We sell lighting to studios, cafés and home workshops, and customers keep asking for a vintage desk lamp in the style of a 1930s to 1950s machine shop.
We need a mains lamp with a standing base, an adjustable arm and a metal shade, to light close work.

1. Volume is 4,000 a year. Cost to make, packed, is to be 60 dollars or less.
2. The base must fit a 210 mm deep ledge. With the arm upright and the light aimed down at the desk, the lamp must pass under a 450 mm shelf.
3. It weighs 3.5 kg or less with its cord.
4. It can shine straight down on a spot at least 200 mm ahead of the base's centre, with at least 100 mm of hand room below it.
5. It stays where it is left, at every setting, and never tips by itself. Expect 20 moves a day. If it slackens, the owner can put it right with ordinary hand tools.
6. One hand moves it, with 15 N or less at the top of the arm, and the base stays flat.
7. It runs on 120 V from a two-slot polarised outlet without earth. It takes E26 bulbs up to 60 W, 48 mm across and 89 mm long. The bulb stays inside the shade and is changed without tools.
8. It is switched at the light.
9. The cord reaches an outlet 1.8 m away. A steady 150 N pull on it must not reach the connections.
10. What shows is metal and cloth, with no modern plastic covers.

We are a small lamp maker with sheet metal, tube, machining, welding, painting and assembly under one roof. Foundries, moulders, platers, spring makers, fastener stockists and electrical suppliers are all within a day's drive.

The designer's answer:

## What the reach does to the joints and the base

Needs 2 and 4 set the arm. With the lower pivot 56 mm above the desk and the upper one 330 mm further up, the lamp stands about 400 mm high. Leaning 48.5° forward, the arm carries the upper pivot 295 mm high and 230 mm ahead of the base's centre. The head is 173 mm long to the shade's rim, which leaves 122 mm below it.

The head (socket, bulb, shade and joint) comes to about 0.33 kg, or 3.2 N, centred 90 mm from its pivot. The load cases are:

- **Head level:** 3.2 N × 0.09 m = 0.29 N m on the upper joint.
- **Full reach:** with the arm on its forward stop, at 50° of lean, and the head level, head 3.2 N × 0.33 m, tube 1.7 N × 0.10 m and upper joint 0.7 N × 0.24 m give 1.4 N m on the lower joint. Without the stop the arm could lie down, and bring about 1.8 N m.
- **Tipping:** the lower joint must slip before the base lifts, so the base has to bear more than the joint.

## Choosing how it stands and moves

| Choice | Option | At the brief's limits | Result |
|---|---|---|---|
| Arm | Spring-balanced linkage | Takes the load off the joints, but adds parallel bars, springs and several pivots | Loses on cost |
| | Flexible neck | Must hold 1.4 N m at its foot, and cannot be retightened | Loses on need 5 |
| | One straight arm, two friction joints | Two pivots, each with its own nut | Chosen |
| Base | 150 mm across | At 3.5 kg it bears 34.3 N × 0.072 m = 2.5 N m, with iron about twice as thick | Uses the whole mass limit |
| | 182 mm across | At 2.9 kg it bears 28.4 N × 0.088 m = 2.5 N m | Chosen |
| Joint pressure | Plain nut | 500 N squeezes washer and bolt by only about 0.002 mm, so 0.01 mm of wear frees the joint | Loses |
| | Disc springs | Nut travel of 0.8 mm | Chosen |
| Cord | Inside the arm | Two 3 mm cores fit the 8.7 mm bore, but a bolt fills the middle of each joint | Loses |
| | On the arm, under cloth tape | No cord passage needed in arm or joints | Chosen |

## Friction in a narrow window

The lower joint must hold 1.4 N m and slip below 2.5 N m. I aim for 2.2, which leaves room for wear.

Each joint is two cast halves with a phenolic washer between them. A square under the bolt's head turns the bolt with the moving half. On the fixed half, a washer keyed to a flat on the bolt carries five disc springs and the nut. Washer, springs and nut all turn with the bolt, so moving the lamp does not wind the nut.

- **Below:** 500 N × (0.3 × 11.3 mm + 0.2 × 5.4 mm) = 2.2 N m.
- **Above:** 160 N × (0.3 × 10.3 mm + 0.2 × 5.4 mm) = 0.67 N m, 2.3 times the need.

Five springs in series give the lower nut 0.8 mm of travel. Wear of 0.15 mm takes 18% of the force and leaves about 1.8 N m; twice that wear leaves about 1.4. The friction coefficients are assumed, so each nut is set against a spring balance.

Both necks of a joint lie in one plane, so the head's weight does not twist the arm. The elbow sets the arm 27 mm behind the pivot. With the arm near upright, that takes about 0.15 N m off the joint (5.6 N × 0.027 m). The upper necks meet 48.5° apart, which sets the lean at which the head can still point straight down.

Left free, the arm would go forward until the shade or the arm met the desk, which a hot shade can scorch. So a lug cast on the elbow meets the post's neck at 50° of lean, where the upper pivot is 289 mm high and the rim reaches at most 185 mm from it, and the shade stays 104 mm clear while the base is flat. The 1.5° between 48.5° and the stop are only 0.5 mm at the lug, 19 mm from the pivot, so its face is dressed to a gauge when the casting's flash is trimmed.

## Lining up two pivots on a screwed tube

The arm is 12.7 mm tube with a 2 mm wall, threaded at both ends. At the 2.2 N m slip torque, its thread root (11.1 mm outside, 8.7 mm bore) sees 2,200 / 84 mm³ = 26 MPa. The foot screws hard down on the elbow's floor. The upper joint is turned on the thread until the pivots are parallel, then a ferrule locks it.

## A thin cover over a plain casting

The iron weight is about 0.27 litres, or 1.9 kg. It hides under a spun cover that touches it only at the centre and near the rim. One threaded tube and nut pull post, collar, cover and weight together.

## Made pieces at 4,000 a year

| Piece | Material | Process | What it asks of the shape |
|---|---|---|---|
| Weight | Cast iron | Sand cast, milled, painted | Draft, stock on two seats |
| Base cover | Steel DC01, 0.76 mm | Spun, painted | Steps that fall outward |
| Shade | Steel DC01, 0.61 mm | Spun, beaded, painted | Opens toward the mouth |
| Post, elbow, arm knuckle, head knuckle | Brass CC754S | Gravity die cast, machined, finished dark | Parting on the widest line, 3° draft |
| Arm | Steel S355 | Sawn, turned, painted | Stock tube |
| Collar, ferrule | Steel 11SMnPb30 | Turned; ferrule also drilled | Simple steps |
| Shade ring | Brass C260 | Turned, lip rolled over | Thin lip |
| Pivot bolts (2) | Steel 23MnB4 | Headed, milled, hardened | One size for both joints |
| Keyed washers (2) | Spring steel | Stamped | Flat |
| Friction washers (2) | Phenolic laminate | Cut from sheet | Flat |
| Felt pad | Felt | Stamped | Plain ring |

Brass suits the joints because their rubbing seats stay bare, where iron would rust. The cost aim favours spinning, which needs one mandrel per shape where drawing would need a set of press tools.

## Buying everything that carries current

The switch socket comes complete, with shade thread, insulating liners, knob and bushed cord outlet. The bulb and the 2.6 m cloth-covered cord with polarised, fused plug are bought too. So are the threaded tubes, nuts, lock washer, disc springs, twine, tape and cord strap.

Two lashings of 25 turns hold the cord to the arm. From there it makes a free bow past the upper joint. A knot behind the socket's bush backs them up.

## Order of assembly

1. Stack weight, cover and collar. Screw the tube into the post, pass it through, and fit lock washer and nut.
2. Bolt the elbow to the post.
3. Screw in the arm, run on the ferrule and arm knuckle, align and lock.
4. Bolt on the head knuckle, then fit its threaded tube and the socket cap.
5. Pass the cord through the bush, knot it, wire it and close the socket.
6. Fix the ring in the shade, screw it on and fit the bulb.
7. With the head in line with the arm, lash the cord, wind the tape and glue on the felt.
8. Set both friction torques. Test polarity and insulation.

## Check against the brief

| Need | Verdict |
|---|---|
| 1 Cost | Not costed. The bought socket, spun sheet and shared bolt serve it, but pieces, labour and packing must be priced before release, with the larger base and the handle |
| 2 Size | Met: 182 mm across; about 400 mm high with the head 30° below level |
| 3 Mass | Met: about 2.9 kg, 3.0 kg with cord |
| 4 Reach | Met: 230 mm ahead with 122 mm below, at 48.5° of lean |
| 5 Stays put | Holds by calculation when freshly set, 2.2 against 1.4 N m; about 0.3 mm of wear uses up that margin, so the wear is to be tested. Reset with a 10 mm spanner |
| 5 No tipping by itself | Met: 1.4 against 2.5 N m with the arm on its forward stop |
| 6 Force | Met: (2.2 + 1.4) N m / 0.33 m = 11 N at worst |
| 6 One hand, base flat | Missed: pulling the arm back needs a finger of the other hand on the base's rim. The base must grow toward 210 mm and 3.5 kg, and the lower joint be set slacker, which the forward stop allows; both have to be worked out together for every lean, with the handle's weight |
| 7 Supply and bulb | Met: the bulb ends 18 mm inside the rim, and unscrews by hand through the 128 mm mouth |
| 8 Switch | Met: knob on the socket |
| 9 Cord | Length met, about 2.2 m free. Pull on the lashings to be tested |
| 10 Look | Met but for the plug, knob and bush, which are bakelite as in the period; whether these may show is a question for the buyer |

Weak spots, all open until they are changed, tested or agreed with the buyer:

- With the arm near upright, a forward push slips the joint at about 5.7 N, just where the base starts to lift. Dipping the head at the very end of the reach can push the arm down instead. The base that need 6 calls for cures the first, at the cost of carriage; the slacker joint brings the second on earlier in the reach, until the arm meets its forward stop. Against that the upper joint must be set slacker as well, by how much is to be worked out.
- With a 60 W filament bulb I estimate the shade at about 90 °C, too hot to hold. This is still to be tested. The head must get a cloth-bound handle that reaches from behind the shade out to its rim, to aim it by while hot (held closer in, it would lift the arm instead); its weight comes on both joints. Where it is fixed, and how it clears the arm, the knob and the cord over the head's whole travel, has to be worked out. The model that follows still lacks this handle and the larger base, and can't be released without both.
- There is no earth, so safety rests on the socket's liners, the cord's insulation and the insulation test.
- Pushed on against the forward stop, the base lifts at about (2.5 − 1.4) N m / 0.32 m = 3.4 N, and drops back when let go. Even a base of 210 mm and 3.5 kg lifts at about 6 N. Without the cord's weight it bears 33.4 N × 0.102 m = 3.4 N m, the load takes 3.2 N × 0.33 m + 1.7 N × 0.10 m + 0.7 N × 0.24 m = 1.4 N m of that, and the push acts 0.32 m from the base's front edge. So no round base with the post at its centre keeps need 6 here within the brief's limits, and the buyer has yet to be asked whether the base may lift when the arm is pushed past its reach.
- Only the clamp keeps the post from turning on the base. The nut's tightening torque has to be worked out for a sideways push at full reach.

design.py (build123d, millimetres) builds the pieces and their assembly, and ends with product, the parts list, where each made piece names the folder of its shop programs. Its other words: bodies: what moves as one, the first standing still; joins: how the copies of a body hold; joints: a tree, each at 0 in the pose drawn; holds_by: the pair that keeps a setting, or hand, or load; flexible: thin and springy; stops: copies that meet at the end of a range; cables: drawn only; order: each copy with the way it comes from, and how far; show: about six seconds of the product at work; set: formed after fitting; beside: lies by the product; in_place: wound, tied or threaded where it sits; yearly: how many are made in a year; spec: the ratings, loads, sizes and flows of such a product. Part 1 of 2:

FILE: design.py
"""Industrial desk lamp: weighted base, two friction knuckles, switch socket and bell shade."""
import math

from build123d import *


LEAN = 9.5  # arm, forward of upright
DIP = 32  # head, below level
HEAD_RANGE = (-244, 19)  # the necks meet
ARM_RANGE = (-41.5, 40.5)  # the necks meet; the elbow's lug meets the post's neck, at 50 of lean

# Standard threads
IPS4, IPS4_PITCH, IPS4_CORE = 13.4, 25.4 / 18, 12  # 1/4 IPS lamp thread, straight: 1/4-18 NPSM
IPS8, IPS8_PITCH, IPS8_CORE = 10.1, 25.4 / 27, 9.2  # 1/8 IPS lamp thread, straight: 1/8-27 NPSM
ARM_D, ARM_PITCH, ARM_CORE = 12.7, 25.4 / 20, 11.5  # 1/2-20 UNF, on 1/2 inch tube
UNO, UNO_PITCH = 31.75, 1  # shade thread on the socket's mouth
E26, E26_PITCH = 26.2, 25.4 / 7  # E26 bulb cap

# Base
BASE_D, BASE_H, BASE_EDGE = 182, 16, 6.5
COVER_T = 0.76
RINGS, RING_FIRST, RING_PITCH, RING_DROP, RING_RUN = 5, 23, 13, 0.5, 1
BASE_HOLE = 14
FELT_D, FELT_T = 176, 1.5
WEIGHT_D, WEIGHT_PARTING, WEIGHT_STOCK, WEIGHT_CLEAR = 178, 5.5, 1.5, 0.8  # it fills the cover, but for WEIGHT_CLEAR under the rings
BOSS_D, BOSS_H = 40, BASE_H - COVER_T - FELT_T
LAND_D, LAND_H = 156, BOSS_H - RINGS * RING_DROP  # the cover's rim lies on this land
RECESS_D, RECESS_H, NUT_SEAT_D = 40, 7, 26
COLLAR_D, COLLAR_TOP_D, COLLAR_H, COLLAR_RIM, COLLAR_ROUNDS = 30, 26, 4, 2, (1, 1.5)
BASE_NIPPLE_L, BASE_NIPPLE_BORE, BASE_NIPPLE_IN = 30, 9.2, 13.5
BASE_NUT_AF, BASE_NUT_H, LOCK_WASHER_T = 17, 4, 0.8

# Knuckles: two halves meet on a plane that lies LOW_SPLIT or TOP_SPLIT in front of the necks
LOW_SPLIT, TOP_SPLIT, GAP, DRAFT = 4, 7, 0.5, 3
LOW_R, LOW_T, LOW_EDGE, LOW_SHOULDER = 15, 8.5, 3.5, 16.5  # head radius, thickness, edge radius; where the full neck begins
POST_D, POST_L, LOW_TAIL, POST_SWEEP = 19, 36, (23, 22), (9, 4)  # a tail: the slope of its flanks, its length; a sweep: where the face starts to fall, and how far
ELBOW_REACH, ELBOW_W, ELBOW_H, ELBOW_BOSS, ELBOW_BOSS_D = 27, 19, 16, 13, 15.5
STOP_REACH, STOP_W, STOP_H, STOP_PLAY = 21, 6, 3, 0.03  # the elbow's lug, the arm's forward stop; STOP_H is to each side of the parting
TOP_R = 13
CHEEK_T, CHEEK_EDGE, CHEEK_D, CHEEK_L, CHEEK_SHOULDER, CHEEK_TAIL, CHEEK_SWEEP = 8.5, 2.5, 16, 28, 18, (18, 25), (12, 7)  # the arm's half
EYE_T, EYE_EDGE, EYE_D, EYE_L, EYE_SHOULDER, EYE_TAIL = 7.75, 2.25, 17, 25, 14.5, (26, 18)  # the head's half
EYE_PARTING = 5.25  # its head is widest here, short of the neck's axis
POST_TAP, POST_DRILL, ELBOW_TAP, ELBOW_DRILL = 15.8, 18, 17, 19  # depths in the necks
CHEEK_TAP, CHEEK_DRILL, EYE_TAP, EYE_DRILL = 13, 15, 12, 13.5  # the arm's half is tapped right through its shoulder
LOW_FRICTION_D, TOP_FRICTION_D, FRICTION_BORE, FRICTION_T, FRICTION_PLAY = 26.5, 23, 18, 1.5, 0.5
PIVOT_HOLE, SQUARE_HOLE = 6.1, 6.7
SPOT_D, HEAD_SEAT, KEYED_SEAT = 15, 6.5, 5  # bare spot faces for the bolt's head and the keyed washer, from where the halves meet

# Pivot hardware: the keyed washer lies on the plain shank, short of the thread
BOLT_D, BOLT_L, BOLT_THREAD, BOLT_FLAT, BOLT_FLAT_L = 6, 22, 7.5, 2, 11  # M6; flat: from the axis
BOLT_HEAD_D, BOLT_HEAD_H, BOLT_HEAD_ROUND, BOLT_SQUARE, BOLT_SQUARE_L = 12, 3, 2, 6.4, 3
KEYED_D, KEYED_T, KEYED_PLAY = 14.5, 1.21, 0.1
DISCS, DISC_D, DISC_BORE = 5, 12.5, 6.2  # DIN 2093, stacked alternately so that their travels add up
# A disc: thickness, free height, and the share of its cone that the nut takes up
LOW_DISC = (0.7, 1, 0.55)  # 500 N over 0.8 mm: the arm slips at 2.2 N m; full reach needs 1.4, and the base tips at 2.5
TOP_DISC = (0.5, 0.85, 0.35)  # 160 N over 0.6 mm: the head slips at 0.67 N m and needs 0.29
NUT_AF, NUT_H = 10, 5.2

# Arm: its foot is screwed hard down on the elbow's floor; on top the knuckle is turned into line and the ferrule locks it
ARM_L = 318
ARM_WALL, ARM_THREAD, ARM_TOP_IN = 2, 21, 9.5  # ARM_THREAD from each end; ARM_TOP_IN is in the knuckle
FOOT_D, FOOT_L = 11, 4  # plain, to pass the end of the elbow's thread
FERRULE_D, FERRULE_H, FERRULE_CHAMFER = 16.5, 9.5, 0.4
SPANNER_HOLE = 3  # at the ferrule's back
WRAP_AT, WRAP_T = 63, 0.9
LAPS, LAP_T, LAP_W, LAP_SLANT = 11, 0.4, 3, 20  # where the tape overlaps
SOCKET_NIPPLE_L, NIPPLE_BORE, NIPPLE_IN = 16, 7.3, 10  # 5/8 inch; NIPPLE_IN is in the knuckle

# Socket, measured from the end of its hub
HUB_D, HUB_L, CAP_D, BAND_AT, BAND_END = 16.5, 6.5, 38, 16, 24.5
SHELL_D, SHELL_WAIST, SHELL_NECK_D, SHELL_T = 36, 41, 30.4, 0.4
BEAD_AT, SOCKET_L = 59, 66
BODY_AT, CONTACT_AT, LINER_T, NECK_T = 21, 41, 0.6, 1
KNOB_AT, KNOB_D, KNOB_L, SET_SCREW_TURN = 30.5, 8.5, 16, 60
OUTLET_AT, OUTLET_TILT = (14.5, 11), 50  # the cord's side outlet, opposite the set screw: radius and height on the dome
BUSH_BORE, BUSH_D, BUSH_FLANGE, BUSH_L = 6.5, 9, 11, 5
BULB_D, BULB_L, BULB_CAP = 48, 89, 23  # A15

# Shade: the inside as (radius, depth, corner radius), from the neck's flat
SHADE_T, SHADE_HOLE = 0.61, 34.8
SHADE_ROWS = [(23.5, 0, 1.5), (24, 5, 2), (38, 13.5, 25), (42, 41, 45), (62, 69, 40)]
SHADE_R, SHADE_H, SHADE_BEAD, SHADE_CURL = 64, 87, 1.2, 250
RING_D, RING_H, RING_SPIGOT, RING_BORE, RING_LIP_D, RING_LIP = 38, 5.5, 34.4, 32.4, 37, 0.8

# Cord set
CORE_D, TWIST = 3, 48  # 18 AWG in 0.76 of insulation and a braid
CORD_FROM, CORD_TO = 71, 287  # between these heights the cores lie side by side on the arm's back, under the tape
BINDING_L, BINDING_T = 15, 0.6  # twine that lashes them to the arm at both places
BOW_Y = 31  # from there to the cap a free bow stands so far behind the knuckle; it is 105 long, and the head's travel needs 85
KNOT_D, KNOT_T = 13, 5
PLUG_AT, PLUG_W, PLUG_T, PLUG_L, PLUG_RIM, PLUG_RECESS = (0, 42), 25, 13, 23, 1.5, 0.8
BLADE_PITCH, BLADE_L, BLADE_T, BLADE_WIDTHS = 12.7, 16.7, 1.52, (7.94, 6.35)  # NEMA 1-15P
HANK_AT, HANK_TURN, HANK_L, HANK_W, HANK_LOOPS = (-57, 104), 24, 136, 48, 6
STRAP_D, STRAP_W = 22, 14

PIVOT_Z = BASE_H + COLLAR_H + POST_L
SEAT_Z = FRICTION_T / 2
SLOPE = math.tan(math.radians(DRAFT))
ARM_FOOT = ELBOW_BOSS - ELBOW_DRILL
ARM_BORE = ARM_D - 2 * ARM_WALL
FERRULE_AT = ARM_L - ARM_TOP_IN - FERRULE_H
CORD_Y = (ARM_D + CORE_D) / 2
PLUG_Z = BASE_H - 2 * RING_DROP + PLUG_W / 2
UP = (Align.CENTER, Align.CENTER, Align.MIN)
DOWN = (Align.CENTER, Align.CENTER, Align.MAX)


def turned(*points, radius=0):
    """A solid of revolution about z from (radius, z) corners, which may be rounded."""
    with BuildPart() as part:
        with BuildSketch(Plane.XZ):
            with BuildLine():
                if radius:
                    FilletPolyline(*points, radius=radius, close=True)
                else:
                    Polyline(*points, close=True)
            make_face()
        revolve(axis=Axis.Z)
    return part.part


def tube(outside, bore, length):
    with BuildPart() as part:
        Cylinder(outside / 2, length, align=UP)
        Hole(bore / 2)
    return part.part


def spun(line, thickness):
    """A sheet that lies outside a line of (radius, depth)."""
    with BuildPart() as part:
        with BuildSketch(Plane.XZ):
            with BuildLine():
                add(line)
                offset(amount=thickness, side=Side.RIGHT)
            make_face()
        revolve(axis=Axis.Z)
    return part.part


def hexagon_nut(across, height, thread):
    with BuildPart() as nut:
        with BuildSketch():
            RegularPolygon(across / 2, 6, major_radius=False)
        extrude(amount=height)
        r = across / 2
        add(turned((thread / 2, 0), (r, 0), (1.2 * r, 0.12 * r), (1.2 * r, height - 0.12 * r), (r, height), (thread / 2, height)), mode=Mode.INTERSECT)
    return nut.part


# ---- Base
def cover_line():
    """The cover's inside, face down: flat rings that step toward the rounded edge."""
    r, points = BASE_D / 2 - COVER_T, [(BASE_HOLE / 2, 0)]
    for k in range(RINGS):
        ring = RING_FIRST + k * RING_PITCH
        points += [(ring, k * RING_DROP), (ring + RING_RUN, (k + 1) * RING_DROP)]
    with BuildLine() as line:
        FilletPolyline(*points, (r, RINGS * RING_DROP), (r, BOSS_H), radius=[1.6, 2.3] * RINGS + [BASE_EDGE])
    return line.wire()


def make_cover():
    return spun(cover_line(), COVER_T)


def weight_casting():
    """With stock on the boss and the land."""
    r, floor, land = WEIGHT_D / 2, WEIGHT_PARTING, LAND_D / 2
    return turned((0, floor), (RECESS_D / 2 - 2, floor), (RECESS_D / 2, 0), (r - floor * SLOPE, 0), (r, floor), (r - 0.2, LAND_H - 4),
                  (r - 7, LAND_H + WEIGHT_STOCK), (land + 1, LAND_H + WEIGHT_STOCK), (land - 2, LAND_H - WEIGHT_CLEAR),
                  (BOSS_D / 2 + 2, BOSS_H - RING_DROP - WEIGHT_CLEAR), (BOSS_D / 2 - 2, BOSS_H + WEIGHT_STOCK), (0, BOSS_H + WEIGHT_STOCK),
                  radius=[0, 3, 0, 1, 0, 3, 0, 0, 4, 4, 0, 0])


def make_weight():
    with BuildPart() as weight:
        add(weight_casting())
        split(bisect_by=Plane.XY.offset(BOSS_H), keep=Keep.BOTTOM)
        add(Pos(0, 0, LAND_H) * tube(WEIGHT_D, LAND_D - 10, BOSS_H), mode=Mode.SUBTRACT)
        Cylinder(NUT_SEAT_D / 2, RECESS_H, align=UP, mode=Mode.SUBTRACT)
        Hole(BASE_HOLE / 2)
    return weight.part


def make_felt():
    return tube(FELT_D, RECESS_D, FELT_T)


def make_collar():
    with BuildPart() as collar:
        Cylinder(COLLAR_D / 2, COLLAR_RIM, align=UP)
        fillet(collar.edges().sort_by(Axis.Z)[-1], COLLAR_ROUNDS[0])
        Cylinder(COLLAR_TOP_D / 2, COLLAR_H, align=UP)
        fillet(collar.edges().sort_by(Axis.Z)[-1], COLLAR_ROUNDS[1])
        Hole(BASE_HOLE / 2)
    return collar.part


# ---- Knuckle halves: the pivot is z, the halves meet at z = 0, the neck points along x, the die parts on the widest line
def teardrop(r, flank, length):
    touch = Vector(0, r).rotate(Axis.Z, -flank)
    tip = touch.Y - (length - touch.X) * math.tan(math.radians(flank))
    with BuildSketch() as outline:
        with BuildLine():
            CenterArc((0, 0), r, 90 - flank, 180 + 2 * flank)
            FilletPolyline((touch.X, -touch.Y), (length, -tip), (length, tip), touch, radius=6)
        make_face()
    return outline.face()


def half_casting(r, thick, edge, tail, shoulder, parting, neck, sweep=None):
    """A head on its neck, cut back to the shoulder where the other half turns."""
    outline = Pos(0, 0, parting) * teardrop(r, *tail)
    with BuildPart() as half:
        extrude(outline, amount=thick - parting, dir=(0, 0, 1), taper=DRAFT)
        if sweep:  # a front half's face sweeps down into its neck
            with BuildSketch(Plane.XZ):
                with BuildLine():
                    sweep_down = TangentArc((sweep[0], thick), (tail[1], thick - sweep[1]), tangent=(1, 0))
                    Polyline(sweep_down @ 1, (tail[1], thick), sweep_down @ 0)
                make_face()
            extrude(amount=r, both=True, mode=Mode.SUBTRACT)
        fillet([e for e in half.edges() if e.bounding_box().min.Z > parting + 1 and not (sweep and abs(e.center().X - sweep[0]) < 0.01)], edge)
        if parting > 0:
            extrude(-outline, amount=parting, dir=(0, 0, -1), taper=DRAFT)
        with Locations((0, 0, parting)):
            add(neck)
        with BuildSketch(Plane.XZ):
            Polygon((-2 * r, GAP / 2), (-2 * r, -20), (shoulder + 20 * SLOPE, -20), (shoulder, GAP / 2), align=None)
        extrude(amount=2 * r, both=True, mode=Mode.SUBTRACT)
    return half.part


def round_neck(d, length, start):
    """Swells out of the head."""
    neck = turned((0, start), (d / 4, start + 1), (d / 2, start + d / 2), (d / 2, length), (0, length), radius=[0, 3, 6, 0, 0])
    return neck.rotate(Axis.Z, 90).rotate(Axis.Y, 90)


def post_casting():
    return half_casting(LOW_R, LOW_T, LOW_EDGE, LOW_TAIL, LOW_SHOULDER, -LOW_SPLIT, round_neck(POST_D, POST_L, 5), POST_SWEEP)


def elbow_casting():
    w, h = ELBOW_W / 2, ELBOW_H / 2
    with BuildPart() as block:
        with BuildSketch(Plane.XZ):
            with BuildLine():
                side = FilletPolyline((ELBOW_REACH, w), (LOW_SHOULDER, w), (8, 3), (8, -w), (ELBOW_REACH, -w), radius=[6, 0, 0])
                RadiusArc(side @ 0, side @ 1, w)
            make_face()
        extrude(amount=h, both=True)
        with BuildSketch(Plane.YZ):
            Polygon((h, 0), (h - ELBOW_W * SLOPE, ELBOW_W), (ELBOW_W * SLOPE - h, ELBOW_W), (-h, 0),
                    (ELBOW_W * SLOPE - h, -ELBOW_W), (h - ELBOW_W * SLOPE, -ELBOW_W), align=None)
        extrude(amount=2 * ELBOW_REACH, mode=Mode.INTERSECT)
        with Locations(Plane((ELBOW_REACH, h - 1, 0), x_dir=(1, 0, 0), z_dir=(0, 1, 0))):
            top, r = ELBOW_BOSS - h + 1, ELBOW_BOSS_D / 2  # the boss sweeps up into the arm
            add(turned((0, 0), (w - 0.1, 0), (w - 0.1, 0.5), (r + 0.3, 1.8), (r, top), (0, top), radius=[0, 0, 0, 2.5, 0, 0]))
    casting = half_casting(LOW_R, LOW_T, LOW_EDGE, LOW_TAIL, LOW_SHOULDER, LOW_SPLIT, block.part)
    flank = -POST_D / 2 - STOP_PLAY
    with BuildSketch() as outline:  # the lug, drawn as it lies along the post's neck, then turned back by the lean
        with BuildLine():
            FilletPolyline((flank, -3), (flank - STOP_W / 2, -3), (flank - STOP_W, -12), (flank - STOP_W, -STOP_REACH), (flank, -STOP_REACH),
                           radius=[0, 0, 3, 4, 1], close=True)
        make_face()
    lug = Pos(0, 0, LOW_SPLIT) * Rot(0, 0, -LEAN - ARM_RANGE[1]) * outline.face()
    with BuildPart() as elbow:
        add(casting)
        extrude(lug, amount=STOP_H, dir=(0, 0, 1), taper=DRAFT)
        extrude(-lug, amount=STOP_H, dir=(0, 0, -1), taper=DRAFT)
    return elbow.part


def cheek_casting():
    return half_casting(TOP_R, CHEEK_T, CHEEK_EDGE, CHEEK_TAIL, CHEEK_SHOULDER, -TOP_SPLIT, round_neck(CHEEK_D, CHEEK_L, 5), CHEEK_SWEEP)


def eye_casting():
    neck = Pos(0, 0, TOP_SPLIT - EYE_PARTING) * round_neck(EYE_D, EYE_L, SPOT_D / 2 + 0.5)
    return half_casting(TOP_R, EYE_T, EYE_EDGE, EYE_TAIL, EYE_SHOULDER, EYE_PARTING, neck)


def machined_half(casting, washer, mouth, thread, tap_depth, core, depth, rear):
    """The friction washer's seat, the pivot's hole and its spot face, and the thread under the plane mouth."""
    with BuildPart() as half:
        add(casting)
        Cylinder((washer + FRICTION_PLAY) / 2, SEAT_Z, align=UP, mode=Mode.SUBTRACT)
        with BuildSketch():
            Rectangle(SQUARE_HOLE, SQUARE_HOLE) if rear else Circle(PIVOT_HOLE / 2)
        extrude(amount=LOW_T, mode=Mode.SUBTRACT)
        with Locations((0, 0, HEAD_SEAT if rear else KEYED_SEAT)):
            Cylinder(SPOT_D / 2, LOW_T, align=UP, mode=Mode.SUBTRACT)
        with Locations(mouth):
            Cylinder(thread / 2, tap_depth, align=DOWN, mode=Mode.SUBTRACT)
            Cylinder(core / 2, depth, align=DOWN, mode=Mode.SUBTRACT)
    return half.part


POST_MOUTH = Plane((POST_L, 0, -LOW_SPLIT), z_dir=(1, 0, 0))
ELBOW_MOUTH = Plane((ELBOW_REACH, ELBOW_BOSS, LOW_SPLIT), z_dir=(0, 1, 0))
CHEEK_MOUTH = Plane((CHEEK_L, 0, -TOP_SPLIT), z_dir=(1, 0, 0))
EYE_MOUTH = Plane((EYE_L, 0, TOP_SPLIT), z_dir=(1, 0, 0))


def make_post():
    return machined_half(post_casting(), LOW_FRICTION_D, POST_MOUTH, IPS4, POST_TAP, IPS4_CORE, POST_DRILL, rear=False)


def make_elbow():
    return machined_half(elbow_casting(), LOW_FRICTION_D, ELBOW_MOUTH, ARM_D, ELBOW_TAP, ARM_CORE, ELBOW_DRILL, rear=True)


def make_arm_knuckle():
    return machined_half(cheek_casting(), TOP_FRICTION_D, CHEEK_MOUTH, ARM_D, CHEEK_TAP, ARM_CORE, CHEEK_DRILL, rear=False)


def make_head_knuckle():
    return machined_half(eye_casting(), TOP_FRICTION_D, EYE_MOUTH, IPS8, EYE_TAP, IPS8_CORE, EYE_DRILL, rear=True)


# ---- Pivot hardware: bolt, keyed washer, springs and nut all turn with the rear half
def make_lower_friction_washer():
    return tube(LOW_FRICTION_D, FRICTION_BORE, FRICTION_T)


def make_upper_friction_washer():
    return tube(TOP_FRICTION_D, FRICTION_BORE, FRICTION_T)


def make_pivot_bolt():
    r = BOLT_D / 2
    with BuildPart() as bolt:
        Cylinder(BOLT_HEAD_D / 2, BOLT_HEAD_H, align=UP)
        fillet(bolt.edges().sort_by(Axis.Z)[-1], BOLT_HEAD_ROUND)
        Box(BOLT_SQUARE, BOLT_SQUARE, BOLT_SQUARE_L, align=DOWN)
        Cylinder(r, BOLT_L, align=DOWN)
        with Locations((BOLT_FLAT + r, 0, -BOLT_L)):
            Box(BOLT_D, BOLT_D, BOLT_FLAT_L, align=UP, mode=Mode.SUBTRACT)
    return bolt.part


def make_keyed_washer():
    with BuildPart() as washer:
        Cylinder(KEYED_D / 2, KEYED_T, align=UP)
        with BuildSketch():
            Circle(BOLT_D / 2 + KEYED_PLAY)
            split(bisect_by=Plane.YZ.offset(BOLT_FLAT + KEYED_PLAY), keep=Keep.BOTTOM)
        extrude(amount=KEYED_T, mode=Mode.SUBTRACT)
    return washer.part


def make_disc_spring(thick, free):  # drawn free, so each reaches into the next, and the last into the nut, by its set
    return turned((DISC_D / 2, 0), (DISC_D / 2, thick), (DISC_BORE / 2, free), (DISC_BORE / 2, free - thick))


def stack(thick, free, share):
    """Places on a keyed washer: those of the discs, every other one turned over, and last the nut's."""
    pitch = free - share * (free - thick)
    discs = [Pos(0, 0, KEYED_T + k * pitch + k % 2 * free) * Rot(k % 2 * 180, 0, 0) for k in range(DISCS)]
    return [*discs, Pos(0, 0, KEYED_T + DISCS * pitch)]


def make_cap_nut():
    with BuildPart() as nut:
        add(hexagon_nut(NUT_AF, 4.8, BOLT_D))
        add(turned((BOLT_D / 2, 4.8), (4.75, 4.8), (4.75, 12), (0, 12), (0, 7.2), (BOLT_D / 2, 7.2), radius=[0, 0, 4.7, 0, 0, 0]))
    return nut.part


# ---- Arm
def make_arm():
    with BuildPart() as arm:
        add(tube(ARM_D, ARM_BORE, ARM_L))
        add(tube(ARM_D, FOOT_D, FOOT_L), mode=Mode.SUBTRACT)
    return arm.part

def make_ferrule():
    with BuildPart() as ferrule:
        Cylinder(FERRULE_D / 2, FERRULE_H, align=UP)
        chamfer(ferrule.edges().filter_by(GeomType.CIRCLE), FERRULE_CHAMFER)
        Hole(ARM_D / 2)
        with Locations(Plane.ZX.shift_origin((0, 0, FERRULE_H / 2))):
            Cylinder(SPANNER_HOLE / 2, FERRULE_D, align=UP, mode=Mode.SUBTRACT)
    return ferrule.part


def bundle(cover, start, end):
    """The arm and the two cores on its back, under a cover of that thickness."""
    arm, cord = ARM_D / 2, CORE_D / 2
    slant = math.degrees(math.acos((arm - cord) / math.hypot(cord, CORD_Y)) + math.atan2(cord, CORD_Y))
    flank = Vector(0, 1).rotate(Axis.Z, -slant)
    with BuildPart() as part:
        with BuildSketch(Plane.XY.offset(start)):
            with BuildLine():
                front = TangentArc((0, -arm - cover), flank * (arm + cover), tangent=(1, 0))
                back = TangentArc((cord, CORD_Y + cord + cover), Vector(cord, CORD_Y) + flank * (cord + cover), tangent=(1, 0))
                Line(front @ 1, back @ 1)
                Line(back @ 0, (0, CORD_Y + cord + cover))
                mirror(about=Plane.YZ)
            make_face()
        extrude(amount=end - start)
    return part.part


BINDINGS = (CORD_FROM + 2, CORD_TO - 2 - BINDING_L)


def make_binding():  # its turns are drawn as one band
    return bundle(BINDING_T, 0, BINDING_L) - bundle(0, 0, BINDING_L)

def make_wrap():
    # The tape's overlapping helix is drawn as slanted rings
    pitch = (CORD_TO - CORD_FROM) / LAPS
    laps = Part() + [Pos(0, 0, CORD_FROM + (k + 0.5) * pitch) * Box(3 * ARM_D, 3 * ARM_D, LAP_W, rotation=(0, -LAP_SLANT, 0)) for k in range(LAPS)]
    with BuildPart() as wrap:
        with Locations((0, 0, WRAP_AT)):
            Cylinder(ARM_D / 2 + WRAP_T, FERRULE_AT - WRAP_AT, align=UP)
        add(bundle(WRAP_T, CORD_FROM, CORD_TO))
        add(bundle(WRAP_T + LAP_T, CORD_FROM, CORD_TO) & laps)
        add([bundle(0, 0, ARM_L), *[bundle(BINDING_T, z, z + BINDING_L) for z in BINDINGS]], mode=Mode.SUBTRACT)
    return wrap.part


# ---- Socket, bought whole: z from the hub's end, the knob toward +x
# Its latch and switch are left out
LINER_R = SHELL_D / 2 - SHELL_T - LINER_T
KNOB = Plane.YZ.shift_origin((0, 0, KNOB_AT))
SET_SCREW = Rot(0, 0, SET_SCREW_TURN) * Pos(0, 0, HUB_L / 2) * Rot(0, 90, 0)
OUTLET = Rot(0, 0, SET_SCREW_TURN + 180) * Pos(OUTLET_AT[0], 0, OUTLET_AT[1]) * Rot(0, 180 - OUTLET_TILT, 0)
TERMINALS = [Plane((0, side * (LINER_R - 5), BODY_AT + 8), z_dir=(0, side, 0)) for side in (1, -1)]


def cap_line(inset):
    return [(HUB_D / 2 + 2.5 - inset, HUB_L + inset), (CAP_D / 2 - 3 - inset, HUB_L + 4 + inset), (CAP_D / 2 - 1 - inset, BAND_AT)]


def shell_line(inset, neck_inset):
    r, neck = SHELL_D / 2 - inset, SHELL_NECK_D / 2 - neck_inset
    return [(r, BAND_AT + 1), (r, SHELL_WAIST), (neck, SHELL_WAIST + 5), (neck, SOCKET_L)]


def sleeve(outer, inner, radii):
    """The wall between two lines whose inner corners are rounded by radii."""
    return turned(*outer, *inner[::-1], radius=[0, *radii, 0, 0, *radii[::-1], 0])


def knob_hole(d):
    return KNOB * Cylinder(d / 2, CAP_D, align=UP, mode=Mode.PRIVATE)


def bush(bore):
    """About its middle, +z outward, with both mouths rounded."""
    r, neck, flange, end = bore / 2, BUSH_D / 2, BUSH_FLANGE / 2, BUSH_L / 2
    half = [(r, end), (flange, end), (flange, end - 1.5), (neck, end - 1.5)]
    rounds = [1.2 if bore else 0, 0.6, 0, 0]
    return turned(*half, *[(x, -z) for x, z in half[::-1]], radius=rounds + rounds[::-1])


def make_outlet_bush():
    return bush(BUSH_BORE)


def make_socket_cap():
    with BuildPart() as cap:
        add(turned((IPS8 / 2, 0), (HUB_D / 2, 0), (HUB_D / 2, HUB_L), *cap_line(0), (CAP_D / 2, BAND_AT), (CAP_D / 2, BAND_END),
                   (SHELL_D / 2, BAND_END), (SHELL_D / 2, BAND_AT + 1), (SHELL_D / 2 - SHELL_T, BAND_AT + 1), *cap_line(SHELL_T)[::-1], (IPS8 / 2, HUB_L + SHELL_T),
                   radius=[0, 0.8, 0, 0, 7, 0, 0.5, 0.4, 0, 0, 0, 0, 6.6, 0, 0]))
        with Locations(*[(0, 0, BAND_AT + 1.5 + 2 * k) for k in range(4)]):  # ribs of the band
            Torus(CAP_D / 2 - 0.2, 0.7)
        with Locations(SET_SCREW):
            Cylinder(1.5, HUB_D, align=UP, mode=Mode.SUBTRACT)
        add(OUTLET * bush(0), mode=Mode.SUBTRACT)
    return cap.part


def make_set_screw():
    with BuildPart() as screw:
        add(turned((0, IPS8 / 2), (1.5, IPS8 / 2), (1.5, HUB_D / 2), (2.5, HUB_D / 2), (2.5, HUB_D / 2 + 2), (0, HUB_D / 2 + 2), radius=[0, 0, 0, 0, 1.2, 0]))
        with Locations((0, 0, HUB_D / 2 + 2)):
            Box(0.8, 6, 2, rotation=(0, 0, 40), mode=Mode.SUBTRACT)
    return screw.part


def make_socket_shell():
    with BuildPart() as shell:
        add(sleeve(shell_line(0, 0), shell_line(SHELL_T, NECK_T), [5, 5]))
        with Locations((0, 0, BEAD_AT)):
            add(tube(UNO, SHELL_NECK_D - SHELL_T, SOCKET_L - BEAD_AT))
        with Locations((0, 0, BEAD_AT - 1)):  # the shade ring seats on this bead
            add(tube(RING_SPIGOT, SHELL_NECK_D - SHELL_T, 1))
        add(knob_hole(KNOB_D), mode=Mode.SUBTRACT)
        with Locations((SHELL_D / 2, 0, KNOB_AT)):  # the slot that the knob's stem slides down
            Box(KNOB_D, KNOB_D - 1, KNOB_AT, align=DOWN, mode=Mode.SUBTRACT)
    return shell.part


def make_shell_liner():
    return sleeve(shell_line(SHELL_T, NECK_T), shell_line(SHELL_T + LINER_T, NECK_T + LINER_T), [5, 5]) - knob_hole(KNOB_D)


def make_cap_liner():
    return sleeve(cap_line(SHELL_T), cap_line(SHELL_T + LINER_T), [6.6]) - OUTLET * bush(0)


def make_socket_body():  # holds the switch
    with BuildPart() as body:
        with Locations((0, 0, BODY_AT)):
            Cylinder(LINER_R, CONTACT_AT - BODY_AT - 3, align=UP)
        with Locations(*TERMINALS):
            Box(17, 17, 10, align=UP, mode=Mode.SUBTRACT)
        with Locations(KNOB.offset(6)):
            Cylinder(3, LINER_R, align=UP, mode=Mode.SUBTRACT)
    return body.part


def make_screw_shell():  # E26
    r, floor = E26 / 2, CONTACT_AT - 3
    return turned((8, floor), (r + 0.4, floor), (r + 0.4, BEAD_AT), (r, BEAD_AT), (r, floor + 0.4), (8, floor + 0.4))


def make_centre_contact():
    with BuildPart() as contact:
        with Locations((0, 0, CONTACT_AT)):
            Cylinder(3.5, 3, align=DOWN)
    return contact.part


def make_terminal():
    with BuildPart() as terminal:
        Box(8, 8, 0.8, align=UP)
        Cylinder(3.2, 3, align=UP)
        with Locations((0, 0, 3)):
            Box(0.8, 7, 1.6, mode=Mode.SUBTRACT)
    return terminal.part


def make_knob():
    r, foot = KNOB_D / 2, SHELL_D / 2 + 0.3
    with BuildPart() as knob:
        add(turned((0, 6), (2.9, 6), (2.9, foot), (r + 1, foot), (r + 1, foot + 1.2), (r, foot + 1.6), (r, foot + KNOB_L), (0, foot + KNOB_L),
                   radius=[0, 0, 0, 0, 0, 0, 3, 0]))
        with Locations((0, 0, foot + 4)), PolarLocations(r + 0.25, 10):
            Cylinder(0.65, KNOB_L, align=UP, mode=Mode.SUBTRACT)
    return knob.part


def make_bulb_cap():
    r = E26 / 2
    return turned((0, 0), (4, 0), (10.5, 4), (r, 6), (r, BULB_CAP), (0, BULB_CAP))


def make_bulb_glass():
    r, neck = BULB_D / 2, E26 / 2 - 0.5
    with BuildPart() as glass:
        with BuildSketch(Plane.XZ):
            with BuildLine():
                globe = CenterArc((0, BULB_L - r), r, -30, 120)
                side = Spline((neck, BULB_CAP), globe @ 0, tangents=((0, 1), globe % 0))
                Polyline(globe @ 1, (0, BULB_CAP), side @ 0)
            make_face()
        revolve(axis=Axis.Z)
    return glass.part


# ---- Shade: z from the inside of the neck's flat toward the mouth
def shade_line(curled=True):
    """Neck, bell and the bead that is rolled round the rim, or the straight lip that it is rolled from."""
    with BuildLine() as line:
        bell = FilletPolyline((SHADE_HOLE / 2, 0), *[row[:2] for row in SHADE_ROWS], (SHADE_R, SHADE_H), radius=[row[2] for row in SHADE_ROWS])
        if curled:
            JernArc(bell @ 1, bell % 1, SHADE_BEAD, -SHADE_CURL)
        else:
            Line(bell @ 1, bell @ 1 + (bell % 1) * math.radians(SHADE_CURL) * (SHADE_BEAD - SHADE_T / 2))
    return line.wire()


def make_shade():
    return spun(shade_line(), SHADE_T)


def make_shade_ring():
    # Its lip is rolled over the shade's neck
    top = -SHADE_T - RING_LIP
    return turned((UNO / 2, 0), (RING_BORE / 2, 0), (RING_BORE / 2, top), (RING_LIP_D / 2, top), (RING_LIP_D / 2, -SHADE_T),
                  (RING_SPIGOT / 2, -SHADE_T), (RING_SPIGOT / 2, 0), (RING_D / 2, 0), (RING_D / 2, RING_H), (UNO / 2, RING_H))


# ---- Cord set
def make_plug():
    """Its face lies on z = 0, the blades point to +z."""
    with BuildPart() as plug:
        with BuildSketch():
            RectangleRounded(PLUG_W, PLUG_T, 4)
        extrude(amount=-PLUG_L / 2)
        with BuildSketch(Plane.XY.offset(-PLUG_L / 2)):
            RectangleRounded(PLUG_W, PLUG_T, 4)
        with BuildSketch(Plane.XY.offset(-PLUG_L)):
            RectangleRounded(PLUG_W / 2, PLUG_T - 3, 4)
        loft()
        with BuildSketch():
            RectangleRounded(PLUG_W - 2 * PLUG_RIM, PLUG_T - 2 * PLUG_RIM, 4 - PLUG_RIM)
        extrude(amount=-PLUG_RECESS, mode=Mode.SUBTRACT)
    return plug.part


def make_blade(width):
    with BuildPart() as blade:
        with BuildSketch(Plane.YZ) as side:
            with Locations((0, -PLUG_RECESS)):
                Rectangle(width, BLADE_L + PLUG_RECESS, align=UP[1:])
            fillet(side.vertices().group_by(Axis.Y)[-1], 2)
            with Locations((0, 11.7)):
                Circle(1.6, mode=Mode.SUBTRACT)
        extrude(amount=BLADE_T / 2, both=True)
    return blade.part


def make_knot():  # twice as wide as the bush's bore, it keeps a pull off the terminals; drawn as a ring
    with BuildPart() as knot:
        Torus((KNOT_D - KNOT_T) / 2, KNOT_T / 2)
    return knot.part


# ---- Places
LOW = Pos(0, 0, PIVOT_Z) * Rot(0, LEAN, 0)
ARM = LOW * Pos(-ELBOW_REACH, 0, ARM_FOOT)
TOP = ARM * Pos(0, 0, ARM_L - ARM_TOP_IN + CHEEK_L)
HEAD = Pos(TOP.position) * Rot(0, 90 + DIP, 0) * Rot(0, 0, 180)
SOCKET = HEAD * Pos(0, 0, EYE_L)
SHADE = SOCKET * Pos(0, 0, BEAD_AT + RING_LIP + SHADE_T)
POST = Pos(0, -LOW_SPLIT, PIVOT_Z) * Plane((0, 0, 0), x_dir=(0, 0, -1), z_dir=(0, -1, 0)).location
ELBOW = LOW * Plane((0, -LOW_SPLIT, 0), x_dir=(-1, 0, 0), z_dir=(0, 1, 0)).location
CHEEK = TOP * Plane((0, -TOP_SPLIT, 0), x_dir=(0, 0, -1), z_dir=(0, -1, 0)).location
EYE = HEAD * Plane((0, TOP_SPLIT, 0), x_dir=(0, 0, 1), z_dir=(0, -1, 0)).location
LOW_NUT, TOP_NUT = (rear * Pos(0, 0, -KEYED_SEAT) * Rot(180, 0, 0) for rear in (ELBOW, EYE))
PLUG = Plane((*PLUG_AT, PLUG_Z), x_dir=(0, 0, 1), z_dir=(1, 0, 0)).location
HANK = Pos(*HANK_AT, STRAP_D / 2) * Rot(0, 0, HANK_TURN)


def at(place, x=0, y=0, z=0):
    return (place * Pos(x, y, z)).position


def free_cord():
    """From the plug, round the strapped hank and up to the foot of the tape."""
    points = [at(PLUG, z=-PLUG_L), at(PLUG, -5, z=-PLUG_L - 12), (-57, 62, BASE_H + 3), at(HANK, -22, -24, 4), at(HANK, -10, -6, 4)]
    for k in range(HANK_LOOPS):
        out, back = (Vector(0, 6).rotate(Axis.Z, 360 * k / HANK_LOOPS + turn) for turn in (0, 180))
        reach, wide, high = HANK_L / 2 - 5 * (k % 3), HANK_W / 2 - 3 * (k % 3), 4 * k - 6
        for way, strand in ((1, out), (-1, back)):
            points += [at(HANK, 0, strand.X, strand.Y), at(HANK, way * 0.75 * reach, -way * wide, high), at(HANK, way * reach, 0, high / 2 - 2),
                       at(HANK, way * 0.75 * reach, way * wide, 2 - high / 2)]
    points[-3:] = [at(HANK, -22, -8, -1), at(HANK, -49, -18, 8), at(HANK, -60, -12, 29), at(HANK, -59, 4, 31), at(HANK, -30, 12, 10)]
    points += [at(HANK, -13, -13, 19), (-44, 72, 48), (-27, 54, 70), (-18, 30, 103), at(ARM, 0, 20, CORD_FROM - 15), at(ARM, 0, CORD_Y + 4, CORD_FROM - 9)]
    return Spline(*points)


def core(side):
    """One core of the cord, from the plug to its terminal; side is 1 for live, -1 for neutral."""
    path, r = free_cord(), side * CORE_D / 2
    steps = 4 * round(path.length / TWIST)
    across, points = Vector(0, 0, 1), []
    for k in range(steps):
        point, way = path @ (k / steps), path % (k / steps)
        across = (across - way * across.dot(way)).normalized().rotate(Axis((0, 0, 0), way), 90 * bool(k))
        points.append(["base" if k < steps - 2 else "arm", point + across * r, (way + way.cross(across) * r * 2 * math.pi / TWIST).normalized()])
    # Up the arm under the tape, then free in a bow across the pivot's axis behind the knuckle, and through the bush into the cap
    onward = [("arm", ARM, (r, CORD_Y, CORD_FROM), (0, 0, 1)), ("arm", ARM, (r, CORD_Y, CORD_TO), (0, 0, 1)),
              ("arm", ARM, (r - 9, CORD_Y + 1, FERRULE_AT + 2), (-1.3, 0.4, 1)), ("arm", TOP, (-12, BOW_Y, -9 - r), (1, 0.6, 0.3)),
              ("head", SOCKET * OUTLET, (0, -r, BUSH_L + 3), (0, 0, -1)), ("head", SOCKET * OUTLET, (0, -r, -BUSH_L / 2 - KNOT_T), (0, 0, -1))]
    # Past the knot the live core crosses the cap; the neutral, whose terminal lies beside the outlet, curls round inside it
    terminal = (0, side * (LINER_R - 3), BODY_AT + 5)
    tail = ([((-1, 12.5, 18.5), (0, 1, 1.2)), (terminal, (0, 0, 1))] if side == 1
            else [((2, 12, 18), (3, 1, -1)), ((12, -4, 15), (-1, -5, 0)), (terminal, (-2, 1, 3))])
    onward += [("head", SOCKET, point, way) for point, way in tail]
    return points + [[body, at(place, *point), (at(place, *way) - place.position).normalized()] for body, place, point, way in onward]


if __name__ == "__main__":
    bolt, keyed, binding = make_pivot_bolt(), make_keyed_washer(), make_binding()
    low_disc, top_disc = make_disc_spring(*LOW_DISC[:2]), make_disc_spring(*TOP_DISC[:2])
    (*low_discs, low_nut), (*top_discs, top_nut) = stack(*LOW_DISC), stack(*TOP_DISC)
    lock_washer = Pos(0, 0, FELT_T + RECESS_H - LOCK_WASHER_T)
    assembly = Compound(children=[
        Pos(0, 0, FELT_T) * make_weight(),  # Weight-1
        Pos(0, 0, BASE_H - COVER_T) * Rot(180, 0, 0) * make_cover(),  # Base cover-1
        make_felt(),  # Felt pad-1
        Pos(0, 0, BASE_H) * make_collar(),  # Collar-1
        Pos(0, 0, BASE_H + COLLAR_H + BASE_NIPPLE_IN - BASE_NIPPLE_L) * tube(IPS4, BASE_NIPPLE_BORE, BASE_NIPPLE_L),  # Base nipple-1
        lock_washer * tube(22, BASE_HOLE, LOCK_WASHER_T),  # Lock washer-1
        lock_washer * Pos(0, 0, -BASE_NUT_H) * hexagon_nut(BASE_NUT_AF, BASE_NUT_H, IPS4),  # Base nut-1
        POST * make_post(),  # Post-1
        ELBOW * make_elbow(),  # Elbow-1
        CHEEK * make_arm_knuckle(),  # Arm knuckle-1
        EYE * make_head_knuckle(),  # Head knuckle-1
        POST * Pos(0, 0, -SEAT_Z) * make_lower_friction_washer(),  # Lower friction washer-1
        CHEEK * Pos(0, 0, -SEAT_Z) * make_upper_friction_washer(),  # Upper friction washer-1
        *[rear * Pos(0, 0, HEAD_SEAT) * bolt for rear in (ELBOW, EYE)],  # Pivot bolt
        *[place * keyed for place in (LOW_NUT, TOP_NUT)],  # Keyed washer
        *[LOW_NUT * place * low_disc for place in low_discs],  # Lower disc spring
        *[TOP_NUT * place * top_disc for place in top_discs],  # Upper disc spring
        LOW_NUT * low_nut * make_cap_nut(),  # Cap nut-1
        TOP_NUT * top_nut * hexagon_nut(NUT_AF, NUT_H, BOLT_D),  # Nut-1
        ARM * make_arm(),  # Arm-1
        *[ARM * Pos(0, 0, z) * binding for z in BINDINGS],  # Cord binding
        ARM * make_wrap(),  # Tape wrap-1
        ARM * Pos(0, 0, FERRULE_AT) * make_ferrule(),  # Ferrule-1
        SOCKET * Pos(0, 0, -NIPPLE_IN) * tube(IPS8, NIPPLE_BORE, SOCKET_NIPPLE_L),  # Socket nipple-1
        SOCKET * make_socket_cap(),  # Socket cap-1
        SOCKET * SET_SCREW * make_set_screw(),  # Socket set screw-1
        SOCKET * make_cap_liner(),  # Cap liner-1
        SOCKET * OUTLET * make_outlet_bush(),  # Outlet bush-1
        SOCKET * make_socket_shell(),  # Socket shell-1
        SOCKET * make_shell_liner(),  # Shell liner-1
        SOCKET * make_socket_body(),  # Socket body-1
        SOCKET * make_screw_shell(),  # Screw shell-1
        SOCKET * make_centre_contact(),  # Centre contact-1
        SOCKET * TERMINALS[0].location * make_terminal(),  # Live terminal-1
        SOCKET * TERMINALS[1].location * make_terminal(),  # Neutral terminal-1
        SOCKET * KNOB.location * make_knob(),  # Switch knob-1
        SOCKET * OUTLET * Pos(0, 0, -(BUSH_L + KNOT_T) / 2) * make_knot(),  # Cord knot-1
        SOCKET * Pos(0, 0, CONTACT_AT) * make_bulb_cap(),  # Bulb cap-1
        SOCKET * Pos(0, 0, CONTACT_AT) * make_bulb_glass(),  # Bulb glass-1
        SHADE * make_shade(),  # Shade-1
        SHADE * make_shade_ring(),  # Shade ring-1
        PLUG * make_plug(),  # Plug-1
        PLUG * Pos(-BLADE_PITCH / 2, 0, 0) * make_blade(BLADE_WIDTHS[0]),  # Neutral blade-1
        PLUG * Pos(BLADE_PITCH / 2, 0, 0) * make_blade(BLADE_WIDTHS[1]),  # Live blade-1
        HANK * Rot(0, 90, 0) * Pos(0, 0, -STRAP_W / 2) * tube(STRAP_D, STRAP_D - 3, STRAP_W),  # Cord strap-1
    ])


def thread(male, d, pitch, start, end):
    return {"male": male, "d": d, "pitch": pitch, "from": start, "to": end}


def tapped(mouth, d, pitch, depth):
    return [thread(False, d, pitch, mouth.origin, mouth.offset(-depth).origin)]


def copies(*names):
    return [name if name[-1].isdigit() else name + "-1" for name in names]


def put(*names, way, travel):
    return {"put": copies(*names), "from": way, "travel": travel}


BRONZE, DARK, GREY = "#4a3c30 paint", "#483d32 paint", "#6e6c60 paint"
SOCKET_UNIT = "lamp holder E26 with turn-knob switch, brass shell, 1/8 IPS cap with bushed side outlet, shade thread, 250 V, 3 A"
BULB_UNIT = "incandescent lamp bulb A15 E26, 60 W, 120 V"
CORD_UNIT = "NEMA mains plug 1-15P, polarised, with 3 A fuse, 2.6 m twisted cloth-covered silicone cord 18/2, 200 C"
SOCKET_CAP = ("Socket cap", "Socket set screw", "Cap liner", "Outlet bush")
SOCKET_REST = ("Socket shell", "Shell liner", "Socket body", "Screw shell", "Centre contact", "Live terminal", "Neutral terminal")
LOW_SPRINGS, TOP_SPRINGS = ([f"{name} disc spring-{k + 1}" for k in range(DISCS)] for name in ("Lower", "Upper"))
CORD_BINDINGS = ("Cord binding-1", "Cord binding-2")
THREAD_LOCKED = [("Base nipple", "Post"), ("Arm", "Elbow"), ("Arm", "Arm knuckle"), ("Socket nipple", "Head knuckle"),
                 ("Cap nut", "Pivot bolt-1"), ("Nut", "Pivot bolt-2")]
ALONG_ARM, ALONG_HEAD, ALONG_KNOB = at(ARM, z=1) - at(ARM), at(HEAD, z=1) - at(HEAD), at(HEAD, x=1) - at(HEAD)
ABOVE, BELOW, FRONT, BACK = (0, 0, 1), (0, 0, -1), (0, -1, 0), (0, 1, 0)

product = {
    "name": "Industrial desk lamp",
    "yearly": 4000,
    "pieces": {
        "Weight": {"folder": "weight", "material": "cast iron", "finish": "black paint"},
        "Base cover": {"folder": "base_cover", "material": "steel DC01", "finish": BRONZE},
        "Felt pad": {"folder": "felt_pad", "material": "felt", "finish": "dark green felt"},
        "Collar": {"folder": "collar", "material": "free-cutting steel 11SMnPb30", "finish": GREY},

        "Post": {"folder": "post", "material": "brass CC754S", "finish": DARK, "threads": tapped(POST_MOUTH, IPS4, IPS4_PITCH, POST_TAP)},
        "Elbow": {"folder": "elbow", "material": "brass CC754S", "finish": DARK, "threads": tapped(ELBOW_MOUTH, ARM_D, ARM_PITCH, ELBOW_TAP)},
        "Arm knuckle": {"folder": "arm_knuckle", "material": "brass CC754S", "finish": DARK, "threads": tapped(CHEEK_MOUTH, ARM_D, ARM_PITCH, CHEEK_L - CHEEK_SHOULDER)},

        "Head knuckle": {"folder": "head_knuckle", "material": "brass CC754S", "finish": DARK, "threads": tapped(EYE_MOUTH, IPS8, IPS8_PITCH, EYE_TAP)},
        "Lower friction washer": {"folder": "lower_friction_washer", "material": "phenolic laminate", "finish": "#3a2418 plastic"},
        "Upper friction washer": {"folder": "upper_friction_washer", "material": "phenolic laminate", "finish": "#3a2418 plastic"},
        "Pivot bolt": {"folder": "pivot_bolt", "material": "bolt steel 23MnB4", "finish": "blackened steel",
                       "threads": [thread(True, BOLT_D, 1, (0, 0, -BOLT_L), (0, 0, BOLT_THREAD - BOLT_L))]},
        "Keyed washer": {"folder": "keyed_washer", "material": "spring steel", "finish": "blackened steel"},
        "Arm": {"folder": "arm", "material": "structural steel S355", "finish": GREY,
                "threads": [thread(True, ARM_D, ARM_PITCH, (0, 0, FOOT_L), (0, 0, ARM_THREAD)), thread(True, ARM_D, ARM_PITCH, (0, 0, ARM_L), (0, 0, ARM_L - ARM_THREAD))]},
        "Ferrule": {"folder": "ferrule", "material": "free-cutting steel 11SMnPb30", "finish": "blackened steel",
                    "threads": [thread(False, ARM_D, ARM_PITCH, (0, 0, 0), (0, 0, FERRULE_H))]},
        "Shade": {"folder": "shade", "material": "steel DC01", "finish": "#7d5646 paint", "inside": "#c9b98f paint"},
        "Shade ring": {"folder": "shade_ring", "material": "brass C260", "finish": "brass", "set": True,
                       "threads": [thread(False, UNO, UNO_PITCH, (0, 0, 0), (0, 0, RING_H))]},
        "Base nipple": {"bought": "threaded lamp tube 1/4 IPS x 30", "material": "zinc steel", "finish": "zinc steel", "grams": 14,
                        "threads": [thread(True, IPS4, IPS4_PITCH, (0, 0, 0), (0, 0, BASE_NIPPLE_L))]},
        "Lock washer": {"bought": "toothed lock washer 1/4 IPS, 14 x 22 x 0.8", "material": "zinc steel", "finish": "zinc steel", "grams": 1.3},  # drawn without teeth
        "Base nut": {"bought": "hex lock nut 1/4 IPS, 17 across flats, 4 high", "material": "zinc steel", "finish": "zinc steel", "grams": 4,
                     "threads": [thread(False, IPS4, IPS4_PITCH, (0, 0, 0), (0, 0, BASE_NUT_H))]},
        "Socket nipple": {"bought": "threaded lamp tube 1/8 IPS x 16", "material": "zinc steel", "finish": "zinc steel", "grams": 3.6,
                          "threads": [thread(True, IPS8, IPS8_PITCH, (0, 0, 0), (0, 0, SOCKET_NIPPLE_L))]},
        "Lower disc spring": {"bought": "disc spring DIN 2093 A, 12.5 x 6.2 x 0.7, 660 N", "material": "spring steel 51CrV4", "finish": "blackened steel", "grams": 0.5, "flexible": True},
        "Upper disc spring": {"bought": "disc spring DIN 2093 B, 12.5 x 6.2 x 0.5, 293 N", "material": "spring steel 51CrV4", "finish": "blackened steel", "grams": 0.4, "flexible": True},
        "Cap nut": {"bought": "DIN1587 M6", "finish": "#5e4632 paint"},
        "Nut": {"bought": "ISO4032 M6", "finish": "#5e4032 paint"},
        "Tape wrap": {"bought": "cloth friction tape, 22 mm", "material": "fabric", "finish": "#17130f fabric", "grams": 9},
        "Socket cap": {"bought": SOCKET_UNIT, "material": "brass", "finish": "#86745a paint", "grams": 16, "threads": [thread(False, IPS8, IPS8_PITCH, (0, 0, 0), (0, 0, HUB_L))]},
        "Socket set screw": {"bought": SOCKET_UNIT, "material": "steel", "finish": "blackened steel", "grams": 0.4},
        "Cap liner": {"bought": SOCKET_UNIT, "material": "phenolic laminate", "finish": "#8a6a40 plastic", "grams": 1},
        "Outlet bush": {"bought": SOCKET_UNIT, "material": "bakelite", "finish": "black plastic", "grams": 0.4},
        "Socket shell": {"bought": SOCKET_UNIT, "material": "brass", "finish": "#bdb286 paint", "grams": 18, "threads": [thread(True, UNO, UNO_PITCH, (0, 0, SOCKET_L), (0, 0, BEAD_AT))]},
        "Shell liner": {"bought": SOCKET_UNIT, "material": "phenolic laminate", "finish": "#8a6a40 plastic", "grams": 4},
        "Socket body": {"bought": SOCKET_UNIT, "material": "porcelain", "finish": "white", "grams": 28},
        "Screw shell": {"bought": SOCKET_UNIT, "material": "brass", "finish": "brass", "grams": 6, "threads": [thread(False, E26, E26_PITCH, (0, 0, BEAD_AT - 1), (0, 0, CONTACT_AT + 4))]},
        "Centre contact": {"bought": SOCKET_UNIT, "material": "phosphor bronze", "finish": "brass", "grams": 0.5},
        "Live terminal": {"bought": SOCKET_UNIT, "material": "brass", "finish": "brass", "grams": 1},
        "Neutral terminal": {"bought": SOCKET_UNIT, "material": "brass", "finish": "nickel", "grams": 1},
        "Switch knob": {"bought": SOCKET_UNIT, "material": "bakelite", "finish": "black plastic", "grams": 2},
        "Bulb cap": {"bought": BULB_UNIT, "material": "brass", "finish": "nickel", "grams": 6, "threads": [thread(True, E26, E26_PITCH, (0, 0, 6), (0, 0, BULB_CAP - 6))]},
        "Bulb glass": {"bought": BULB_UNIT, "material": "glass", "finish": "opal white", "grams": 18},
        "Plug": {"bought": CORD_UNIT, "material": "bakelite", "finish": "#4a2620 plastic", "grams": 9},
        "Live blade": {"bought": CORD_UNIT, "material": "brass", "finish": "brass", "grams": 1.5},
        "Neutral blade": {"bought": CORD_UNIT, "material": "brass", "finish": "brass", "grams": 2},
        # The cord has no earth, and stays outside arm and knuckles: two bindings take a pull on it, and it enters only the lined cap, through a bush
        "Cord binding": {"bought": "waxed lacing twine 0.6 mm, 25 turns as strain relief", "material": "fabric", "finish": "#a8906c fabric", "grams": 0.4},
        "Cord knot": {"bought": "strain relief knot in the cord", "material": "silicone", "finish": "#2e1418 fabric", "grams": 1},
        "Cord strap": {"bought": "hook-and-loop cable strap, 14 mm", "material": "fabric", "finish": "black fabric", "grams": 1},
    },
    "bodies": {
        "base": copies("Weight"),
        "arm": copies("Elbow", "Pivot bolt-1", "Keyed washer-1", *LOW_SPRINGS, "Cap nut", "Arm", *CORD_BINDINGS, "Tape wrap", "Ferrule",
                      "Arm knuckle", "Upper friction washer"),
        "head": copies("Head knuckle", "Pivot bolt-2", "Keyed washer-2", *TOP_SPRINGS, "Nut", "Socket nipple", *SOCKET_CAP, *SOCKET_REST, "Cord knot",
                       "Bulb cap", "Bulb glass", "Shade", "Shade ring"),
        "knob": copies("Switch knob"),
    },
    "joins": [["Felt pad-1", "Weight-1", "glue"], ["Shade ring-1", "Shade-1", "stake"], ["Tape wrap-1", "Arm-1", "glue"], *[[name, "Arm-1", "tie"] for name in CORD_BINDINGS],
              ["Plug-1", "Base cover-1", "rests"], *[[*copies(*pair), "glue"] for pair in THREAD_LOCKED]],
    "joints": [
        {"name": "lean", "type": "hinge", "on": "base", "moves": "arm", "at": at(LOW), "axis": BACK, "range": ARM_RANGE, "holds_by": ["Lower friction washer-1", "Elbow-1"]},
        {"name": "aim", "type": "hinge", "on": "arm", "moves": "head", "at": at(TOP), "axis": BACK, "range": HEAD_RANGE, "holds_by": ["Upper friction washer-1", "Head knuckle-1"]},
        {"name": "switch", "type": "hinge", "on": "head", "moves": "knob", "at": at(SOCKET, z=KNOB_AT), "axis": ALONG_KNOB, "holds_by": ["Switch knob-1", "Socket body-1"]},
    ],
    "stops": [{"joint": "aim", "at": end, "between": ["Head knuckle-1", "Arm knuckle-1"]} for end in HEAD_RANGE]
    + [{"joint": "lean", "at": end, "between": ["Elbow-1", "Post-1"]} for end in ARM_RANGE],
    "cables": [{"d": CORE_D, "finish": "#2e1418 fabric", "through": core(side)} for side in (1, -1)],
    "beside": ["Cord strap-1"],
